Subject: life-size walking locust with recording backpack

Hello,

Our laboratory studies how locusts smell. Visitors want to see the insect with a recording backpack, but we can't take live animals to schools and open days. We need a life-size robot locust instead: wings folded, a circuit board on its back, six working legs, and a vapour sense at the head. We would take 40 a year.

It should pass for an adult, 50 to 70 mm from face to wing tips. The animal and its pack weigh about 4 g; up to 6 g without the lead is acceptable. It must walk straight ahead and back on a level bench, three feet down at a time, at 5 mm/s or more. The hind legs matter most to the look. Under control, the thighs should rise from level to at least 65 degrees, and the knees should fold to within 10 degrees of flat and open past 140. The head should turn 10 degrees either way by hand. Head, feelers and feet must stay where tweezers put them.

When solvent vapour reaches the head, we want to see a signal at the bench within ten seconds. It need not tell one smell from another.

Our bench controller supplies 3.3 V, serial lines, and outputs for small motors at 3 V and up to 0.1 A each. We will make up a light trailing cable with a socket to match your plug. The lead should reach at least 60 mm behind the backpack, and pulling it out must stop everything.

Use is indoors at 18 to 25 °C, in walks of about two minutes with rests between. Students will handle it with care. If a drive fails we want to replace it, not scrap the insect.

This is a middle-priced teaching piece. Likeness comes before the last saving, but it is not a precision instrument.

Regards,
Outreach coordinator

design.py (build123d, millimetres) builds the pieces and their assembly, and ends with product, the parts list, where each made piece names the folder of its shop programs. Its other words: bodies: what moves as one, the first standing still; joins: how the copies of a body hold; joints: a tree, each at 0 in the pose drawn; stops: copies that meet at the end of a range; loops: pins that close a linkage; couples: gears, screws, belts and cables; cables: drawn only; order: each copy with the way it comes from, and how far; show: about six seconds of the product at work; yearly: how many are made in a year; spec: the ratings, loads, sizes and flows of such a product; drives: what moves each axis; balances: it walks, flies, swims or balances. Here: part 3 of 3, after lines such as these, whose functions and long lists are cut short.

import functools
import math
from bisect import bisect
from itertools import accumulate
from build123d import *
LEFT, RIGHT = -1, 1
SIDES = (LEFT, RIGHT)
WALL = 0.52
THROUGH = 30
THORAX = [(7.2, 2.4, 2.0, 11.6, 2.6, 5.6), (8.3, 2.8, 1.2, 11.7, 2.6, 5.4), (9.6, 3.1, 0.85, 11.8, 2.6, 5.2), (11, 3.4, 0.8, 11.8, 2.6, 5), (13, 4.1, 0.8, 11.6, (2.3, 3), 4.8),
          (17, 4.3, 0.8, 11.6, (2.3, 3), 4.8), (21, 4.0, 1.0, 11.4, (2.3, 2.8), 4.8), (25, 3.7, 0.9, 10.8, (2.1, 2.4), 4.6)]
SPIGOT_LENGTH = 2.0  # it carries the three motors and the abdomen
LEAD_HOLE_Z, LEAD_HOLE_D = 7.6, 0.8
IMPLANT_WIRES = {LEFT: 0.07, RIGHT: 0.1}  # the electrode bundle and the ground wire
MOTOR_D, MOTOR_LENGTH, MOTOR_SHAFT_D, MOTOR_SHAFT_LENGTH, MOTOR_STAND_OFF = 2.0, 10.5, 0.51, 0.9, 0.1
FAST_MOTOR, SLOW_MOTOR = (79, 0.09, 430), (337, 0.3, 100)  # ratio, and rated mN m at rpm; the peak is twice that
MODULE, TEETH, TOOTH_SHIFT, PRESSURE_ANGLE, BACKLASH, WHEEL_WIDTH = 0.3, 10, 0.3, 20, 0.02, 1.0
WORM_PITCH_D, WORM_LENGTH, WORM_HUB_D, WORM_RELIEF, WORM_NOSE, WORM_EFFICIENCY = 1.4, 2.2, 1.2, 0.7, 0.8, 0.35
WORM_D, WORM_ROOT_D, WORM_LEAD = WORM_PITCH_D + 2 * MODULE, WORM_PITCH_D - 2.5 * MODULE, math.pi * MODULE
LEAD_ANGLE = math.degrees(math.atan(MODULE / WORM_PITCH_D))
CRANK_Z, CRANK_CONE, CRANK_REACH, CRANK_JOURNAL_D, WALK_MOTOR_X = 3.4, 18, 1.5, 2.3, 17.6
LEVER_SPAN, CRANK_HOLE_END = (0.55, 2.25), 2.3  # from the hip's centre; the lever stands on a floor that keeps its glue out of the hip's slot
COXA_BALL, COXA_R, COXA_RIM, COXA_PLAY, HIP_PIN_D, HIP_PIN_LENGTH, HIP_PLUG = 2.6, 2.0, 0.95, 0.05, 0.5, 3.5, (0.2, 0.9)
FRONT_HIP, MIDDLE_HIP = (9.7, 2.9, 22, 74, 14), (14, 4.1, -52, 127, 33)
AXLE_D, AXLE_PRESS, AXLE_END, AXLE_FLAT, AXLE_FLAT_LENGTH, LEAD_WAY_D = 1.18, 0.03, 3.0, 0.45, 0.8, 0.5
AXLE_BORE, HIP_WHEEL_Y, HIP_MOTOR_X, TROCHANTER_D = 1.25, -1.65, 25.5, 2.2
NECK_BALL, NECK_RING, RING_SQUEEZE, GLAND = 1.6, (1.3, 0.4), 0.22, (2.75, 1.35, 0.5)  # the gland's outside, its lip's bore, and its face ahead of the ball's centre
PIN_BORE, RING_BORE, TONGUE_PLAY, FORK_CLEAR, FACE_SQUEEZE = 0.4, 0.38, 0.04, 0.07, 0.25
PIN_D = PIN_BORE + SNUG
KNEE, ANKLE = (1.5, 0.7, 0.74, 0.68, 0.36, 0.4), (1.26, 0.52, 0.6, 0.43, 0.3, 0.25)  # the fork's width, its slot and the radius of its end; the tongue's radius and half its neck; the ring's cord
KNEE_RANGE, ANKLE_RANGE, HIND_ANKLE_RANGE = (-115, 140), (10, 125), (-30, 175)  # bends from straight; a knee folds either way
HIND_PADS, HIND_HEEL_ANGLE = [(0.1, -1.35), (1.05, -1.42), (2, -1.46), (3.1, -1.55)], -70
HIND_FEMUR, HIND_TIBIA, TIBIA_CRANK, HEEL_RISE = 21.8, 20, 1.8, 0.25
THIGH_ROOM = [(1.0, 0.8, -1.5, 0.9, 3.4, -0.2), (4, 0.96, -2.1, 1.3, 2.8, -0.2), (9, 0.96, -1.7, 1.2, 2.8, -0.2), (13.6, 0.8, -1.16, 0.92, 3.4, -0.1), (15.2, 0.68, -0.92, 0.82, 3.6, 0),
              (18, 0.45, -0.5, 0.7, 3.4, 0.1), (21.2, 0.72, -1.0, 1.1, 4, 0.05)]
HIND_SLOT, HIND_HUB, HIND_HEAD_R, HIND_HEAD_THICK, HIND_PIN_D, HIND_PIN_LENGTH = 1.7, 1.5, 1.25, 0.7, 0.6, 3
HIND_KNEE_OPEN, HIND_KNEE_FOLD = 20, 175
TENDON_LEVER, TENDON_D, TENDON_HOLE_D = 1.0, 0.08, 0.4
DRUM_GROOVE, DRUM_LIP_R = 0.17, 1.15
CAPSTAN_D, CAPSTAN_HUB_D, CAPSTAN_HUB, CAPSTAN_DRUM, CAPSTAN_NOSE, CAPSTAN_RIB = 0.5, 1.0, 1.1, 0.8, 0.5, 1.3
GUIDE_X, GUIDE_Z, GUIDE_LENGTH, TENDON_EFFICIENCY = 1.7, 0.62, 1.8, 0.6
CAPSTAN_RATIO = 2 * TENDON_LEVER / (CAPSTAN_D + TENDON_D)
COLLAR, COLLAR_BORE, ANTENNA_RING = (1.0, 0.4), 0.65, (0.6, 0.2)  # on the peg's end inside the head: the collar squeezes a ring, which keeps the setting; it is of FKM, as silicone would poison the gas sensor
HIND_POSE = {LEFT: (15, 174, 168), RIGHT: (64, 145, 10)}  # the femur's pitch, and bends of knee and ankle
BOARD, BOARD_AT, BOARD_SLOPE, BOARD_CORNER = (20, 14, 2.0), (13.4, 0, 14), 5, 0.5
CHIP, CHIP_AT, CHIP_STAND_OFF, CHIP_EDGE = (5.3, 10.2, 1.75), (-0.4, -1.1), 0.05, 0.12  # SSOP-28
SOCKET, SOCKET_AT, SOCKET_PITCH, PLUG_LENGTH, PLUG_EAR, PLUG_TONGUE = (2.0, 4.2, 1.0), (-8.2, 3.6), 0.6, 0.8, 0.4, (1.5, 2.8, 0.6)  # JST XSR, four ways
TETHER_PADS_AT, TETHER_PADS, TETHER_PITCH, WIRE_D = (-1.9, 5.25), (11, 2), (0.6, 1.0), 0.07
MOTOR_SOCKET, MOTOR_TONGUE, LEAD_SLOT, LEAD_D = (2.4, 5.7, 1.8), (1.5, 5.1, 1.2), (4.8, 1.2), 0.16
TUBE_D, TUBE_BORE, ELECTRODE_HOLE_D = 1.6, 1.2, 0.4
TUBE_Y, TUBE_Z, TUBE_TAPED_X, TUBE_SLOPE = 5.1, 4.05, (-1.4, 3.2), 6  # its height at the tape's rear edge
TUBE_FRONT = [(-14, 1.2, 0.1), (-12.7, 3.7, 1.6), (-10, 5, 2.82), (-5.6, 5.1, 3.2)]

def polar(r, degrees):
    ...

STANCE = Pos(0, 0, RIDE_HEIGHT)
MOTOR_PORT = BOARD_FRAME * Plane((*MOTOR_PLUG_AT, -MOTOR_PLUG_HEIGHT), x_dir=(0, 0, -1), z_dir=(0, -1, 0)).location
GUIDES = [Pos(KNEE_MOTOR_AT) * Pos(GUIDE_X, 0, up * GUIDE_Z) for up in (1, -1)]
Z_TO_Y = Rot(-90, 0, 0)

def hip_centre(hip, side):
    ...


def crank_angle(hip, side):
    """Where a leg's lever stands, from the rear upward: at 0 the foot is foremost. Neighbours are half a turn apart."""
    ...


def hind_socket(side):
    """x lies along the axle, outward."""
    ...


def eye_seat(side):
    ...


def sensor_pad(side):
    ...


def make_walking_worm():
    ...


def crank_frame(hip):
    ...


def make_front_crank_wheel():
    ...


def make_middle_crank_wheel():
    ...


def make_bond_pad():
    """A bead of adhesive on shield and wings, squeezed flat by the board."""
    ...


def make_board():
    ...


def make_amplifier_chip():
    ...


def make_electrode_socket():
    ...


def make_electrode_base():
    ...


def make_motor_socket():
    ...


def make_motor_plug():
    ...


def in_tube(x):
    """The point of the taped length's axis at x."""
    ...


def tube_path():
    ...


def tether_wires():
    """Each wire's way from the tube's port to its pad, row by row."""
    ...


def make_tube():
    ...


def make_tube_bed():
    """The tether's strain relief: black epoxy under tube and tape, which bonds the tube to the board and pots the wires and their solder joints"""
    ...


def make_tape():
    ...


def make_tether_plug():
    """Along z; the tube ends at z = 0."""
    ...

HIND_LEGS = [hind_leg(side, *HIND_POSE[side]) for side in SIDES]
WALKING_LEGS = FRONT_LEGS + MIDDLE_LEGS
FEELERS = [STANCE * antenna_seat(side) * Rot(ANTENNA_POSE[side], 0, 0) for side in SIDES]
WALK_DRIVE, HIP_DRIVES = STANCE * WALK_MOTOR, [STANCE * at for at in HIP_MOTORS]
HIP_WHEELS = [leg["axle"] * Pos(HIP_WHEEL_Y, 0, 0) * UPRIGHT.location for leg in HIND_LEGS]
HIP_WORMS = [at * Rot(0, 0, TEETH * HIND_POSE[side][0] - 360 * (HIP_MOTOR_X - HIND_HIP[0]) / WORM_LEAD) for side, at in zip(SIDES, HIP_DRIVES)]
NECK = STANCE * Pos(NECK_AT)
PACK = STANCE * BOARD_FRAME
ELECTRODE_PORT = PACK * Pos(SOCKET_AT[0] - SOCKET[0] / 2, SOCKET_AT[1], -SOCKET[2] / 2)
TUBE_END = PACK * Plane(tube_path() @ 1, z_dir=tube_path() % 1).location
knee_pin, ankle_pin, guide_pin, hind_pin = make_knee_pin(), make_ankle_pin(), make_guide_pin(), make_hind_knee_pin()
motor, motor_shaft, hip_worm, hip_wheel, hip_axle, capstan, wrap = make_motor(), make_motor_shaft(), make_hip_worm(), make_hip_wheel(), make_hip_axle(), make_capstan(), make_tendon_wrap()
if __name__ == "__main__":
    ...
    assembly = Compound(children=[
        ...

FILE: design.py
        WALK_DRIVE * motor_shaft,  # Walking motor shaft-1
        WALK_DRIVE * make_walking_worm(),  # Walking worm-1
        STANCE * crank_frame(FRONT_HIP) * make_front_crank_wheel(),  # Front crank wheel-1
        STANCE * crank_frame(MIDDLE_HIP) * make_middle_crank_wheel(),  # Middle crank wheel-1
        *[at * motor for at in HIP_DRIVES],  # Hip motor
        *[at * motor_shaft for at in HIP_WORMS],  # Hip motor shaft
        *[at * hip_worm for at in HIP_WORMS],  # Hip worm
        *[at * hip_wheel for at in HIP_WHEELS],  # Hip wheel
        *[leg["axle"] * hip_axle for leg in HIND_LEGS],  # Hip axle
        *[leg["motor"] * motor for leg in HIND_LEGS],  # Knee motor
        *[leg["motor"] * motor_shaft for leg in HIND_LEGS],  # Knee motor shaft
        *[leg["motor"] * capstan for leg in HIND_LEGS],  # Capstan
        *[leg["femur"] * guide * Z_TO_Y * guide_pin for leg in HIND_LEGS for guide in GUIDES],  # Guide pin
        *[leg["tibia"] * wrap for leg in HIND_LEGS],  # Tendon wrap
        STANCE * make_bond_pad(),  # Bond pad-1
        PACK * make_board(),  # Board-1
        PACK * Pos(*CHIP_AT, BOARD[2]) * make_amplifier_chip(),  # Amplifier chip-1
        ELECTRODE_PORT * make_electrode_socket(),  # Electrode socket-1
        ELECTRODE_PORT * make_electrode_base(),  # Electrode base-1
        STANCE * MOTOR_PORT * make_motor_socket(),  # Motor socket-1
        STANCE * MOTOR_PORT * make_motor_plug(),  # Motor plug-1
        PACK * make_tube(),  # Tube-1
        PACK * make_tube_bed(),  # Tube bed-1
        PACK * make_tape(),  # Tape-1
        TUBE_END * make_tether_plug(),  # Tether plug-1
    ])


# ---------------------------------------------------------------- product
def made(names, finish, material="resin", **more):
    return {name: {"folder": name.lower().replace(" ", "_"), "material": material, "finish": finish, **more} for name in names}


def gearmotor(name, rating):
    sold_as = "brushless DC motor 2 mm with planetary gearhead %d:1, %g mN m at %d rpm, 3 V 0.05 A, three leads, shaft with a flat" % rating
    return {name: {"bought": sold_as, "finish": "stainless steel", "grams": 0.146}, name + " shaft": {"bought": sold_as, "material": "stainless steel 420", "finish": "stainless steel", "grams": 0.004}}


RESIN_COLOURS = {"#b98a55": ["Left thorax half", "Right thorax half", "Neck"], "#cfa672": ["Abdomen"], "#9c8a55": ["Neck shield"], "#c48c5c": ["Head"], "#3a1c14": ["Eye"],
                 "#e8936a": ["Left front femur", "Right front femur", "Front tibia", "Left middle femur", "Right middle femur", "Middle tibia"],
                 "#eaa06c": ["Left hind femur", "Right hind femur", "Left femur cover", "Right femur cover"], "#e2604f": ["Hind tibia"], "#d99a62": ["Foot", "Hind foot"]}
CONNECTOR, MOTOR_CONNECTOR = "JST XSR connector, 4 ways, 0.6 pitch, keyed", "nano strip connector, 2 x 8 ways, 0.635 pitch, 1 A, keyed"
PIECES = {
    **{name: spec for colour, names in RESIN_COLOURS.items() for name, spec in made(names, colour + " plastic").items()},
    **made(["Antenna"], "#e6b073 plastic", flexible=True),
    **made(["Left forewing", "Right forewing"], "#8f7350 plastic", "ABS", flexible=True),
    **made(["Hindwing"], "#b9a27a plastic", "PET", flexible=True),
    **made(["Gland", "Ball stud", "Antenna collar", "Walking worm", "Hip worm", "Hip axle"], "aluminium", "aluminium 7075-T6"),
    **made(["Front crank wheel", "Middle crank wheel", "Hip wheel"], "white plastic", "acetal (POM)"),
    **made(["Hip pin", "Crank pin", "Knee pin", "Ankle pin", "Guide pin"], "stainless steel", "stainless steel 303"),
    **made(["Capstan"], "brass", "brass C360"),
    **made(["Board"], "#3fae5a plastic", "FR4"),
    **gearmotor("Walking motor", FAST_MOTOR), **gearmotor("Hip motor", SLOW_MOTOR), **gearmotor("Knee motor", SLOW_MOTOR),
    "Hind knee pin": {"bought": "ISO2338 0.6x3", "material": "stainless steel 304"},
    **{name: {"bought": "ORING %gx%g" % size, "material": rubber, "finish": "#e8936a plastic"}
       for name, size, rubber in (("Neck ring", NECK_RING, "silicone"), ("Antenna ring", ANTENNA_RING, "rubber FKM"),
                                  ("Knee ring", (RING_BORE, KNEE[-1]), "silicone"), ("Ankle ring", (RING_BORE, ANKLE[-1]), "silicone"))},
    "Tendon wrap": {"bought": "aramid thread 0.08, 10 N", "material": "aramid", "finish": "white plastic"},
    "Hip plug": {"bought": "tinted UV-curing epoxy resin, poured", "material": "resin", "finish": "#b98a55 plastic"},
    "Gas sensor": {"bought": "metal-oxide gas sensor Figaro TGS8100, heater 1.8 V 15 mW", "finish": "black plastic", "grams": 0.015},
    "Inner seal": {"bought": "UV-curing epoxy resin, poured", "material": "resin", "finish": "white plastic"},
    "Head cap": {"bought": "soft dental wax, poured", "material": "wax", "finish": "#f1e3c4 plastic", "grams": 0.027},
    "Bond pad": {"bought": "green soft adhesive resin, poured", "material": "resin", "finish": "#5cb872 plastic"},
    "Amplifier chip": {"bought": "amplifier and 24-bit digitiser chip MCP3913, 3.3 V, SSOP-28", "finish": "black plastic", "grams": 0.21},
    "Electrode socket": {"bought": CONNECTOR + ", side-entry header", "finish": "white plastic", "grams": 0.01},
    "Electrode base": {"bought": CONNECTOR + ", plug", "finish": "white plastic", "grams": 0.01},
    "Motor socket": {"bought": MOTOR_CONNECTOR + ", socket with solder tails", "finish": "black plastic", "grams": 0.028},
    "Motor plug": {"bought": MOTOR_CONNECTOR + ", surface-mount header", "finish": "black plastic", "grams": 0.028},
    "Tube bed": {"bought": "black epoxy resin, poured", "material": "resin", "finish": "#262224 plastic"},
    "Tube": {"bought": "translucent soft PVC micro-bore tube 1.6 x 1.2", "material": "PVC", "finish": "#e4e6e6 plastic", "flexible": True, "grams": 0.106},
    "Tape": {"bought": "black vinyl adhesive tape 0.25 thick", "material": "PVC", "finish": "#262224 plastic", "flexible": True, "grams": 0.03},
    "Tether plug": {"bought": "DC power and data plug 3.3 V 1 A, round micro connector, 22 ways, 0.635 pitch, keyed", "finish": "#d8dada plastic", "grams": 0.1},
}
SIDE_NAMES = ("left", "right")
HALVES = ("Left thorax half-1", "Right thorax half-1")
HIND_KNEE_RANGE, HIND_PITCH_RANGE = (HIND_KNEE_OPEN, HIND_KNEE_FOLD), (-30, 75)
NECK_RANGE = {"tilt": (-14, 14), "lean": (-5, 8), "turn": (-20, 20)}


def point(frame, *at):
    return list((frame * Pos(*at)).position if at else frame.position)


def way(frame, *direction):
    return list((frame * Pos(*direction)).position - frame.position)


def hinge(name, on, moves, frame, axis, span=None, drawn=0, **more):
    return {"name": name, "type": "hinge", "on": on, "moves": moves, "at": point(frame), "axis": way(frame, *axis), **({"range": [end - drawn for end in span]} if span else {}), **more}


def put(copy, frame=None, direction=(0, 0, 1), travel=10, **more):
    return {"put": [copy], **({"from": way(frame, *direction), "travel": travel} if frame else {}), **more}


def poured(copy):
    return {"put": [copy], "in_place": "poured"}


def lead(d, finish, *stations):
    return {"d": d, "finish": finish, "through": [[body, point(frame, *at), way(frame, *Vector(direction).normalized())] for body, frame, at, direction in stations]}


bodies = {"trunk": list(HALVES[::-1]), "head": ["Head-1", "Neck-1", "Eye-1", "Eye-2", "Gas sensor-1", "Inner seal-1", "Head cap-1", "Neck ring-1", "Gland-1"]}
# The thorax's halves, the abdomen, the motors and the femur covers are set in shellac, which spirit frees
glued = [HALVES, ("Gland-1", "Neck-1"), ("Neck-1", "Head-1"), ("Eye-1", "Head-1"), ("Eye-2", "Head-1"), ("Gas sensor-1", "Head-1"), ("Tether plug-1", "Tube-1")]
glued += [(copy, half) for copy in ("Abdomen-1", "Neck shield-1", "Ball stud-1", "Motor socket-1", "Walking motor-1") for half in HALVES]
glued += [pair for n, (side, half) in enumerate(zip(("Left", "Right"), HALVES), 1) for pair in ((f"Hindwing-{n}", half), (f"{side} forewing-1", half), ("Bond pad-1", f"{side} forewing-1"))]
# resin and wax cling where they set, and the tape has its own adhesive
glued += [("Bond pad-1", "Neck shield-1"), ("Board-1", "Bond pad-1"), ("Tube bed-1", "Board-1"), ("Tube-1", "Tube bed-1"), ("Inner seal-1", "Head-1"), ("Head cap-1", "Head-1"),
          ("Tape-1", "Amplifier chip-1"), ("Tape-1", "Tube-1"), ("Tape-1", "Board-1")]
# the plugs' contacts hold them
pressed = [("Electrode base-1", "Electrode socket-1"), ("Motor plug-1", "Motor socket-1")]
joints = [{"name": "neck", "type": "ball", "on": "trunk", "moves": "head", "at": point(NECK), "axis": way(NECK, 1, 0, 0), "range": NECK_RANGE, "holds_by": ["Neck ring-1", "Ball stud-1"]}]
stops, loops, couples, drives, cables, order = [], [], [], [], [], []


def pinned(name, on, moves, frame, axis, span, drawn, pin, slant=0, **more):
    """A fork and its tongue with the ring, and the two steps that join them. The pin is pushed home, and its ends are then sealed with a dab of resin."""
    fork, tongue_piece, ring = bodies[on][0], bodies[moves][0], pin.replace("pin", "ring")
    bodies[on] += [pin, ring]
    glued.append((pin, fork))
    pressed.append((ring, pin))
    order.append({"group": moves, "steps": [put(tongue_piece), put(ring, frame, (0, 1, 0), 4)]})
    joints.append(hinge(name, on, moves, frame, (0, axis, 0), span, drawn, holds_by=[ring, tongue_piece], lifted=True, **more))
    stops.extend({"joint": name, "at": end, "between": [fork, tongue_piece]} for end in joints[-1]["range"])
    x, z = polar(1, slant)
    return [put("@" + moves, frame, (x, 0, z), 4), put(pin, frame, (0, 1, 0), 4)]


def motor_drive(joint, name, n, on, frame, output, rating, ratio, efficiency):
    """A gearmotor with the worm or capstan on its shaft. Its gearhead does not run backward, so it holds without current."""
    case, shaft, rotor = f"{name}-{n}", f"{name} shaft-{n}", joint + " rotor"
    _, torque, rpm = rating
    rated = torque / 1000 * abs(ratio) * efficiency
    bodies[on].append(case)
    bodies[rotor] = [output, shaft]
    glued.append((output, shaft))
    joints.append(hinge(rotor, on, rotor, frame, (0, 0, -1)))
    drives.append({"joint": joint, "by": [case, shaft], "rated": rated, "peak": 2 * rated, "speed": rpm * 6 / abs(ratio), "brake": False})
    order.append({"group": joint + " drive", "steps": [{"put": [case, shaft]}, put(output, frame)]})
    return {"follows": rotor, "drive": joint, "ratio": ratio}


def motor_lead(k, *stations):
    """Three twisted enamelled wires from the motor socket, down through the slot under it."""
    start = [("trunk", STANCE * MOTOR_PORT, (MOTOR_SOCKET[0] + down, 0, -k * LEAD_D), (1, 0, 0)) for down in (0, 1.6 * WALL)]
    for phase in (0, 120, 240):
        aside = polar((LEAD_D - WIRE_D) / 2, phase)
        cables.append(lead(WIRE_D, "copper", *((body, frame, Plane(at, z_dir=along).from_local_coords(aside), along) for body, frame, at, along in (*start, *stations))))


def to_tail(k, drive):
    """Through the rear wall, and round into the motor's back."""
    y, end = k * 1.2 * LEAD_D, point(STANCE.inverse() * drive, 0, 0, -MOTOR_LENGTH)
    return [*(("trunk", STANCE, (x, y, LEAD_HOLE_Z + LEAD_D), (1, 0, 0)) for x in (THORAX[-1][0] - 3 * WALL, THORAX[-1][0] + SPIGOT_LENGTH)),
            ("trunk", STANCE, (end[0] + WALL, end[1], end[2] + 0.8 * MOTOR_D), (1, 0, 0)), ("trunk", STANCE, (end[0] + 2.4 * WALL, end[1], end[2] + 0.4 * MOTOR_D), (0, 0, -1)), ("trunk", STANCE, end, (-1, 0, 0))]


# The walking motor turns both crank wheels, once round for a stride of each leg
WHEEL_LEAD = math.pi * MODULE * TEETH / math.tan(math.radians(LEAD_ANGLE))
CRANKS = {"front crank": ("gait", FRONT_HIP), "middle crank": ("middle crank", MIDDLE_HIP)}
for crank, (joint, hip) in CRANKS.items():
    bodies[crank] = [crank.capitalize() + " wheel-1"]
    joints.append(hinge(joint, "trunk", crank, STANCE * hip_centre(hip, 0), (0, -1, 0)))
couples += [motor_drive("gait", "Walking motor", 1, "trunk", WALK_DRIVE, "Walking worm-1", FAST_MOTOR, TEETH, WORM_EFFICIENCY) | {"between": ["Walking worm-1", "Front crank wheel-1"]},
            {"follows": "middle crank", "drive": "gait rotor", "ratio": 1 / TEETH, "between": ["Middle crank wheel-1", "Walking worm-1"]}]
motor_lead(0, *to_tail(0, WALK_DRIVE))

# A hind leg: the tendon is knotted in the tibia; all goes into the open femur from its inner side, and the tendon's ends are wound taut on the capstan and glued
# The guide pins are glued first, and set with the cover laid on dry
for n, (side, side_name, half, leg, drive) in enumerate(zip(SIDES, SIDE_NAMES, HALVES, HIND_LEGS, HIP_DRIVES), 1):
    hip, knee, ankle, thigh, shin, heel = (f"{side_name} hind {word}" for word in ("hip", "knee", "ankle", "femur", "tibia", "foot"))
    femur, cover = (f"{side_name.capitalize()} {piece}-1" for piece in ("hind femur", "femur cover"))
    tibia, pin, wrap, wheel, axle, worm, capstan = (f"{piece}-{n}" for piece in ("Hind tibia", "Hind knee pin", "Tendon wrap", "Hip wheel", "Hip axle", "Hip worm", "Capstan"))
    guides = [f"Guide pin-{2 * n - k}" for k in (1, 0)]
    bodies |= {thigh: [femur, cover, pin, wheel, axle, *guides], shin: [tibia, wrap], heel: [f"Hind foot-{n}"]}
    glued += [(copy, femur) for copy in (cover, pin, axle, *guides, f"Knee motor-{n}")] + [(wrap, tibia), (f"Hip motor-{n}", half)]
    pressed.append((wheel, axle))
    joints += [hinge(hip, "trunk", thigh, leg["axle"], (-side, 0, 0), HIND_PITCH_RANGE, HIND_POSE[side][0], lifted=True),
               hinge(knee, thigh, shin, leg["tibia"], (0, 1, 0), HIND_KNEE_RANGE, leg["knee"], after={ankle: HIND_POSE[LEFT][2] - leg["ankle"]}, lifted=True)]
    stops += [{"joint": knee, "at": end, "between": [femur, tibia]} for end in joints[-1]["range"]]
    couples += [motor_drive(hip, "Hip motor", n, "trunk", drive, worm, SLOW_MOTOR, -TEETH, WORM_EFFICIENCY) | {"between": [worm, wheel]},
                motor_drive(knee, "Knee motor", n, thigh, leg["motor"], capstan, SLOW_MOTOR, -CAPSTAN_RATIO, TENDON_EFFICIENCY) | {"cable": True}]
    order += [{"group": axle, "steps": [put(wheel), put(axle, leg["axle"], (1, 0, 0))]},
              {"group": half, "steps": [put(half), put("@" + axle, leg["axle"], (-1, 0, 0))]},
              {"group": shin, "steps": [put(tibia), {"put": [wrap], "in_place": "threaded"}, *pinned(ankle, shin, heel, leg["foot"], -1, HIND_ANKLE_RANGE, leg["ankle"], f"Ankle pin-{len(WALKING_LEGS) + n}", HIND_HEEL_ANGLE,
                                                                                                         after={knee: HIND_POSE[RIGHT][1] - leg["knee"]})]},
              {"group": thigh, "steps": [put(femur), *(put(copy, leg["femur"], (0, -side, 0)) for copy in (pin, *guides, f"@{knee} drive", "@" + shin, cover))]}]
    motor_lead(side, *to_tail(side, drive))
    # the knee motor's lead twists in the hollow axle
    motor_lead(2 * side, ("trunk", STANCE, (21, side * 0.9, 7.4), (1, side * 0.3, -0.5)), ("trunk", STANCE * hind_socket(side), (HIP_WHEEL_Y - WHEEL_WIDTH / 2 - LEAD_D, 0, 0.8), (0, 0, -1)),
               (thigh, leg["axle"], (HIP_WHEEL_Y, 0, 0), (1, 0, 0)), (thigh, leg["axle"], (AXLE_END - LEAD_WAY_D / 2, 0, 0), (1, 0, 0)),
               (thigh, leg["femur"], (1.15 * LEAD_WAY_D, side * 2.6 * LEAD_D, 0), (1, 0, 0)), (thigh, leg["motor"], (0, side * 2.6 * LEAD_D, -MOTOR_LENGTH), (0, 0, 1)))
    for up, guide in zip((1, -1), GUIDES):
        drum, over, groove = (CAPSTAN_D + TENDON_D) / 2, (PIN_D + TENDON_D) / 2, up * (HIND_HEAD_THICK + DRUM_GROOVE) / 2
        cables.append(lead(TENDON_D, "white plastic", (knee + " rotor", leg["femur"] * guide, (-over, drum, -up * GUIDE_Z), (0, 0, up)), (thigh, leg["femur"] * guide, (-over, drum, 0), (0, 0, up)),
                           (thigh, leg["femur"] * guide, (0, drum, up * over), (1, 0, 0)), (thigh, leg["femur"], (THIGH_ROOM[-2][0], groove / 2, 0.1 + up * 0.52), (1, up * 0.06, 0)),
                           (shin, leg["femur"], (HIND_FEMUR, groove, up * TENDON_LEVER), (1, 0, up * 0.14))))

# The walking drive is laid into the right half and pushed forward into its bearing; its motor is set there while the worm turns freely
# The cranks follow half a turn apart, and all is greased; the left half closes it, and the hip worms screw in from behind
order += [put("@" + HALVES[1]), {"put": ["@gait drive"], "path": [[WORM_NOSE + WALL, 0, 0], [0, -THROUGH, 0]]},
          *(put(bodies[crank][0], STANCE, (0, -1, 0), lead=WHEEL_LEAD, at=point(STANCE * hip_centre(hip, 0))) for crank, (_, hip) in CRANKS.items()), put("@" + HALVES[0], STANCE, (0, -1, 0)),
          *(put(f"@{side} hind hip drive", drive, (0, 0, -1), 7, lead=WORM_LEAD, at=point(drive)) for side, drive in zip(SIDE_NAMES, HIP_DRIVES)),
          *(put(f"@{side} hind femur", leg["axle"], (1, 0, 0)) for side, leg in zip(SIDE_NAMES, HIND_LEGS))]

# A walking leg goes in along its lever, and its hip pin from below
for k, leg in enumerate(WALKING_LEGS):
    side, half, pair = SIDES[k % 2], HALVES[k % 2], ("front", "middle")[k // 2]
    name = f"{SIDE_NAMES[k % 2]} {pair}"
    pivot, thigh, shin, heel = (f"{name} {word}" for word in ("hip pin", "femur", "tibia", "foot"))
    femur, (pin, plug, lever) = thigh.capitalize() + "-1", (f"{piece}-{k + 1}" for piece in ("Hip pin", "Hip plug", "Crank pin"))
    bodies |= {pivot: [pin], thigh: [femur, lever], shin: [f"{pair.capitalize()} tibia-{k % 2 + 1}"], heel: [f"Foot-{k + 1}"]}
    glued += [(lever, femur), (plug, half)]
    sweep_range = (-CRANK_CONE - 0.5, CRANK_CONE + 0.5)
    joints += [hinge(name + " hip swing", "trunk", pivot, leg["pin"], (0, 0, 1), sweep_range, leg["swing"], lifted=True),
               hinge(name + " hip lift", pivot, thigh, leg["pin"], (1, 0, 0), sweep_range, leg["rock"], lifted=True)]
    loops.append({"between": [pair + " crank", thigh], "at": point(leg["coxa"], 0, -side * (CRANK_REACH + LEVER_SPAN[1]) / 2, 0), "axis": way(leg["coxa"], 0, 1, 0)})
    order += [{"group": thigh, "steps": [put(femur), put(lever, leg["coxa"], (0, -side, 0)), *pinned(name + " knee", thigh, shin, leg["tibia"], 1, KNEE_RANGE, leg["knee"], f"Knee pin-{k + 1}", after={"gait": 90 + 90 * side}),
                                         *pinned(name + " ankle", shin, heel, leg["foot"], -1, ANKLE_RANGE, leg["ankle"], f"Ankle pin-{k + 1}")]},
              {"put": ["@" + thigh], "path": [way(leg["coxa"], 0, side * 2 * COXA_R, 0), [0, side * THROUGH, 0]]}, put(pin, leg["pin"], (0, 0, -1)), poured(plug)]

order += [{"group": "neck ball", "steps": [put("Gland-1"), put("Ball stud-1", NECK, (-1, 0, 0)), put("Neck ring-1", NECK, (-1, 0, 0))]},
          {"group": "neck", "steps": [put("Neck-1"), put("@neck ball", NECK, (1, 0, 0))]}]
head_steps = [put("Head-1"), put("Gas sensor-1", STANCE, (-1, 0, 0)), poured("Inner seal-1")]
for n, (side, side_name, frame) in enumerate(zip(SIDES, SIDE_NAMES, FEELERS), 1):
    name, feeler, ring, collar = side_name + " antenna", f"Antenna-{n}", f"Antenna ring-{n}", f"Antenna collar-{n}"
    bodies[name] = [feeler, ring, collar]
    glued.append((collar, feeler))
    joints.append(hinge(name + " swivel", "head", name, frame, (1, 0, 0), holds_by=[ring, "Head-1"]))
    head_steps += [put(f"Eye-{n}", STANCE * eye_seat(side).location), put(feeler, frame, (1, 0, 0)),
                   *({"put": [copy], "path": [way(frame, -back, 0, 0), [2.4, 0, 0], [0, 0, -COLLAR[0]], [THROUGH, 0, 0]]} for copy, back in ((ring, WALL + COLLAR[1]), (collar, WALL)))]

# The motor leads are drawn up through the back and soldered to their socket. The backpack is finished and tested apart, plugs on, and is bonded
backpack_steps = [put("Board-1"), put("Amplifier chip-1", PACK), *(put(copy, PACK, (0, 0, -1)) for copy in ("Electrode socket-1", "Motor plug-1")),
                  poured("Tube bed-1"), put("Tube-1", PACK), {"put": ["Tape-1"], "in_place": "wound"}, put("Tether plug-1", TUBE_END)]
order += [put("Motor socket-1", PACK), put("Abdomen-1", STANCE, (1, 0, 0), 1.5 * MOTOR_LENGTH), *(put(copy, STANCE) for copy in ("Hindwing-1", "Hindwing-2", "Left forewing-1", "Right forewing-1", "Neck shield-1")),
          {"group": "head", "steps": [*head_steps, put("@neck", STANCE, (1, 0, 0))]}, put("@head", STANCE, (-1, 0, 0)), {"group": "backpack", "steps": backpack_steps}, put("@backpack", PACK),
          put("Electrode base-1", PACK, (-1, 0, 0), 1.6), poured("Bond pad-1"), poured("Head cap-1")]

# Supply: the bench controller (left out) feeds the tether plug, which lies on the bench; pulling that plug stops everything. The tether has 22 enamelled wires of 0.07, 0.45 ohm each.
#   Each wire joins the plug's way and J1's pad of its own number.
#   Ground and 3.3 V, 20 mA: wires 1 and 2 -> J1 -> digitiser U1 and sensor.  The 4 MHz clock, CS, SCK, SDO and SDI: wires 7 to 11 -> J1 -> U1.
#   Five three-phase drivers of 3 V, 0.05 A rated and 0.1 A at most: wires 3 to 6 and 12 to 22 -> J1 -> J3 -> motor socket -> a three-core lead to each motor.
#   U, V and W as wires (and ways of J3): walking 12 to 14 (14 to 16), left hip 15 to 17 (1 to 3), right hip 18 to 20 (4 to 6), left knee 21, 22 and 3 (7 to 9), right knee 4 to 6 (10 to 12).
#   The drivers step the motors and count the steps; at low current each hind knee is zeroed on its stop and each hind hip on the board's rear corner, and the cranks are set by eye with the left front foot foremost.
#   In walking a motor takes about 0.02 A and 0.05 W, which warms it by up to 30 K; at rest its driver is off.
#   Thermal cut-out: the controller follows each motor's heat by its current and the room's temperature, and switches all drivers off when a seat reaches 50 C.
#   Gas sensor: heater (8 mA through R1), sensor supply (through R3) and signal in the electrode bundle, heater return by the ground wire -> electrode base -> J2; U1 reads the signal across R2.
#   The bundle has eight nickel-chromium wires of 12.7 um, 27 long, bonded at both ends with silver epoxy: six for the heater, and one each for supply and signal.
# The electrode hangs in a slack loop before the face, for the neck's range, and the tube's front end guards its way up
tether = tube_path()
_, y, z = sensor_pad(RIGHT)
cables.append(lead(IMPLANT_WIRES[LEFT], "silver", ("head", STANCE, sensor_pad(LEFT), (-1, 0, 0)), ("head", STANCE, (-0.7, -y, z), (-1, 0, 0)), ("head", STANCE, (-2.4, -y, 5.1), (-1, 0, 0)),
                   ("head", STANCE, (-4, -y, 7.4), (0, 0, 1)), ("head", STANCE, (-1.5, -0.1, 10.4), (0.3, 0, 1)), ("trunk", STANCE, (-1.2, 0.4, 14.2), (0.1, 0.3, 1)), ("trunk", PACK, tether @ 0, tether % 0),
                   ("trunk", PACK, Vector(TUBE_FRONT[1]) - (0, 0, TUBE_BORE / 2), (0, 0, -1)), ("trunk", PACK, Vector(TUBE_FRONT[1]) - (0, 0, TUBE_BORE), (0, 0, -1)),
                   ("trunk", ELECTRODE_PORT, (-PLUG_LENGTH, SOCKET_PITCH / 2, 0), (1, 0, 0))))
cables.append(lead(IMPLANT_WIRES[RIGHT], "silver", ("head", STANCE, sensor_pad(RIGHT), (-1, 0, 0)), ("head", STANCE, (-0.7, y, z), (-1, 0, 0)), ("head", STANCE, (-1.3, 0.2, z + 1.4), (0, 0, 1)),
                   ("head", STANCE, (-0.6, -0.5, 13), (0.4, -0.3, 1)), ("trunk", ELECTRODE_PORT, (-PLUG_LENGTH, -1.5 * SOCKET_PITCH, 0), (1, 0, 0))))
port, wires = tether.param_at_point(in_tube(TUBE_TAPED_X[1])), tether_wires()
cables.append(lead(0.45, "#e6dccd plastic", *(("trunk", PACK, tether @ (t := 1 - (1 - port) * k / 14), -(tether % t)) for k in range(15)), ("trunk", PACK, in_tube(wires[0][0].X), (-1, 0, 0))))
cables += [lead(WIRE_D, "copper", ("trunk", PACK, in_tube(start.X), (0, 0, -1)), ("trunk", PACK, start, end - start), ("trunk", PACK, end, end - start)) for start, end in wires]


def hind_step(phase):
    """Pitch and bend that take a hind ankle round the oval that the cranks give the other feet."""
    ahead, down = polar(1, phase)
    x, z, shin = HIND_STANCE[0] - ahead * STRIDE / 2, HIND_STANCE[1] - down * STEP_HEIGHT, math.hypot(HIND_TIBIA, TIBIA_CRANK)
    bend = math.acos((x * x + z * z - HIND_FEMUR ** 2 - shin ** 2) / (2 * HIND_FEMUR * shin))
    return math.degrees(math.atan2(z, x) + math.atan2(shin * math.sin(bend), HIND_FEMUR + shin * math.cos(bend))), math.degrees(bend + math.atan2(TIBIA_CRANK, HIND_TIBIA))


def hind_move(side, pitch, knee):
    name = SIDE_NAMES[SIDES.index(side)]
    return {name + " hind hip": round(pitch - HIND_POSE[side][0], 1), name + " hind knee": round(knee - HIND_POSE[side][1], 1)}


def walking(turn):
    left, right = (hind_move(side, *hind_step(crank_angle(FRONT_HIP, side) + turn)) for side in SIDES)
    return {"gait": turn} | left | right


STRIDE, STEP_HEIGHT, STRIDE_SECONDS, HIND_STANCE, FLAT_FOOT = 6, 2.4, 1.6, (16, -4), 84
SET_OUT = {"left hind ankle": FLAT_FOOT - HIND_POSE[LEFT][2], "right hind ankle": FLAT_FOOT - HIND_POSE[RIGHT][2], "right antenna swivel": -180, "left antenna swivel": 60, "neck.tilt": 8, "neck.turn": 6}
SHOW = [(hind_move(LEFT, 64, HIND_POSE[LEFT][1]), 0.9), (hind_move(LEFT, 64, 60) | hind_move(RIGHT, 64, 60) | SET_OUT, 0.8), (walking(0) | {"neck.tilt": 0, "neck.turn": 0}, 0.7),
        *((walking(45 * k), STRIDE_SECONDS / 8) for k in range(1, 17))]

product = {
    "name": "Cyborg locust with neural recording backpack",
    "yearly": 40,
    "pieces": PIECES,
    "bodies": bodies,
    "joins": [[*pair, "glue"] for pair in glued] + [[*pair, "press"] for pair in pressed] + [[part, "Board-1", "solder"] for part in ("Amplifier chip-1", "Electrode socket-1", "Motor plug-1")],
    "joints": joints,
    "stops": stops,
    "loops": loops,
    "couples": couples,
    "drives": drives,
    "balances": True,
    "cables": cables,
    "order": order,
    "show": [{"move": move, "seconds": seconds, "steady": True} for move, seconds in SHOW],
    "spec": {"grams": 4, "volts": 3.3},  # the mass is an estimate: 2.5 g of insect and 1.5 g of backpack
}
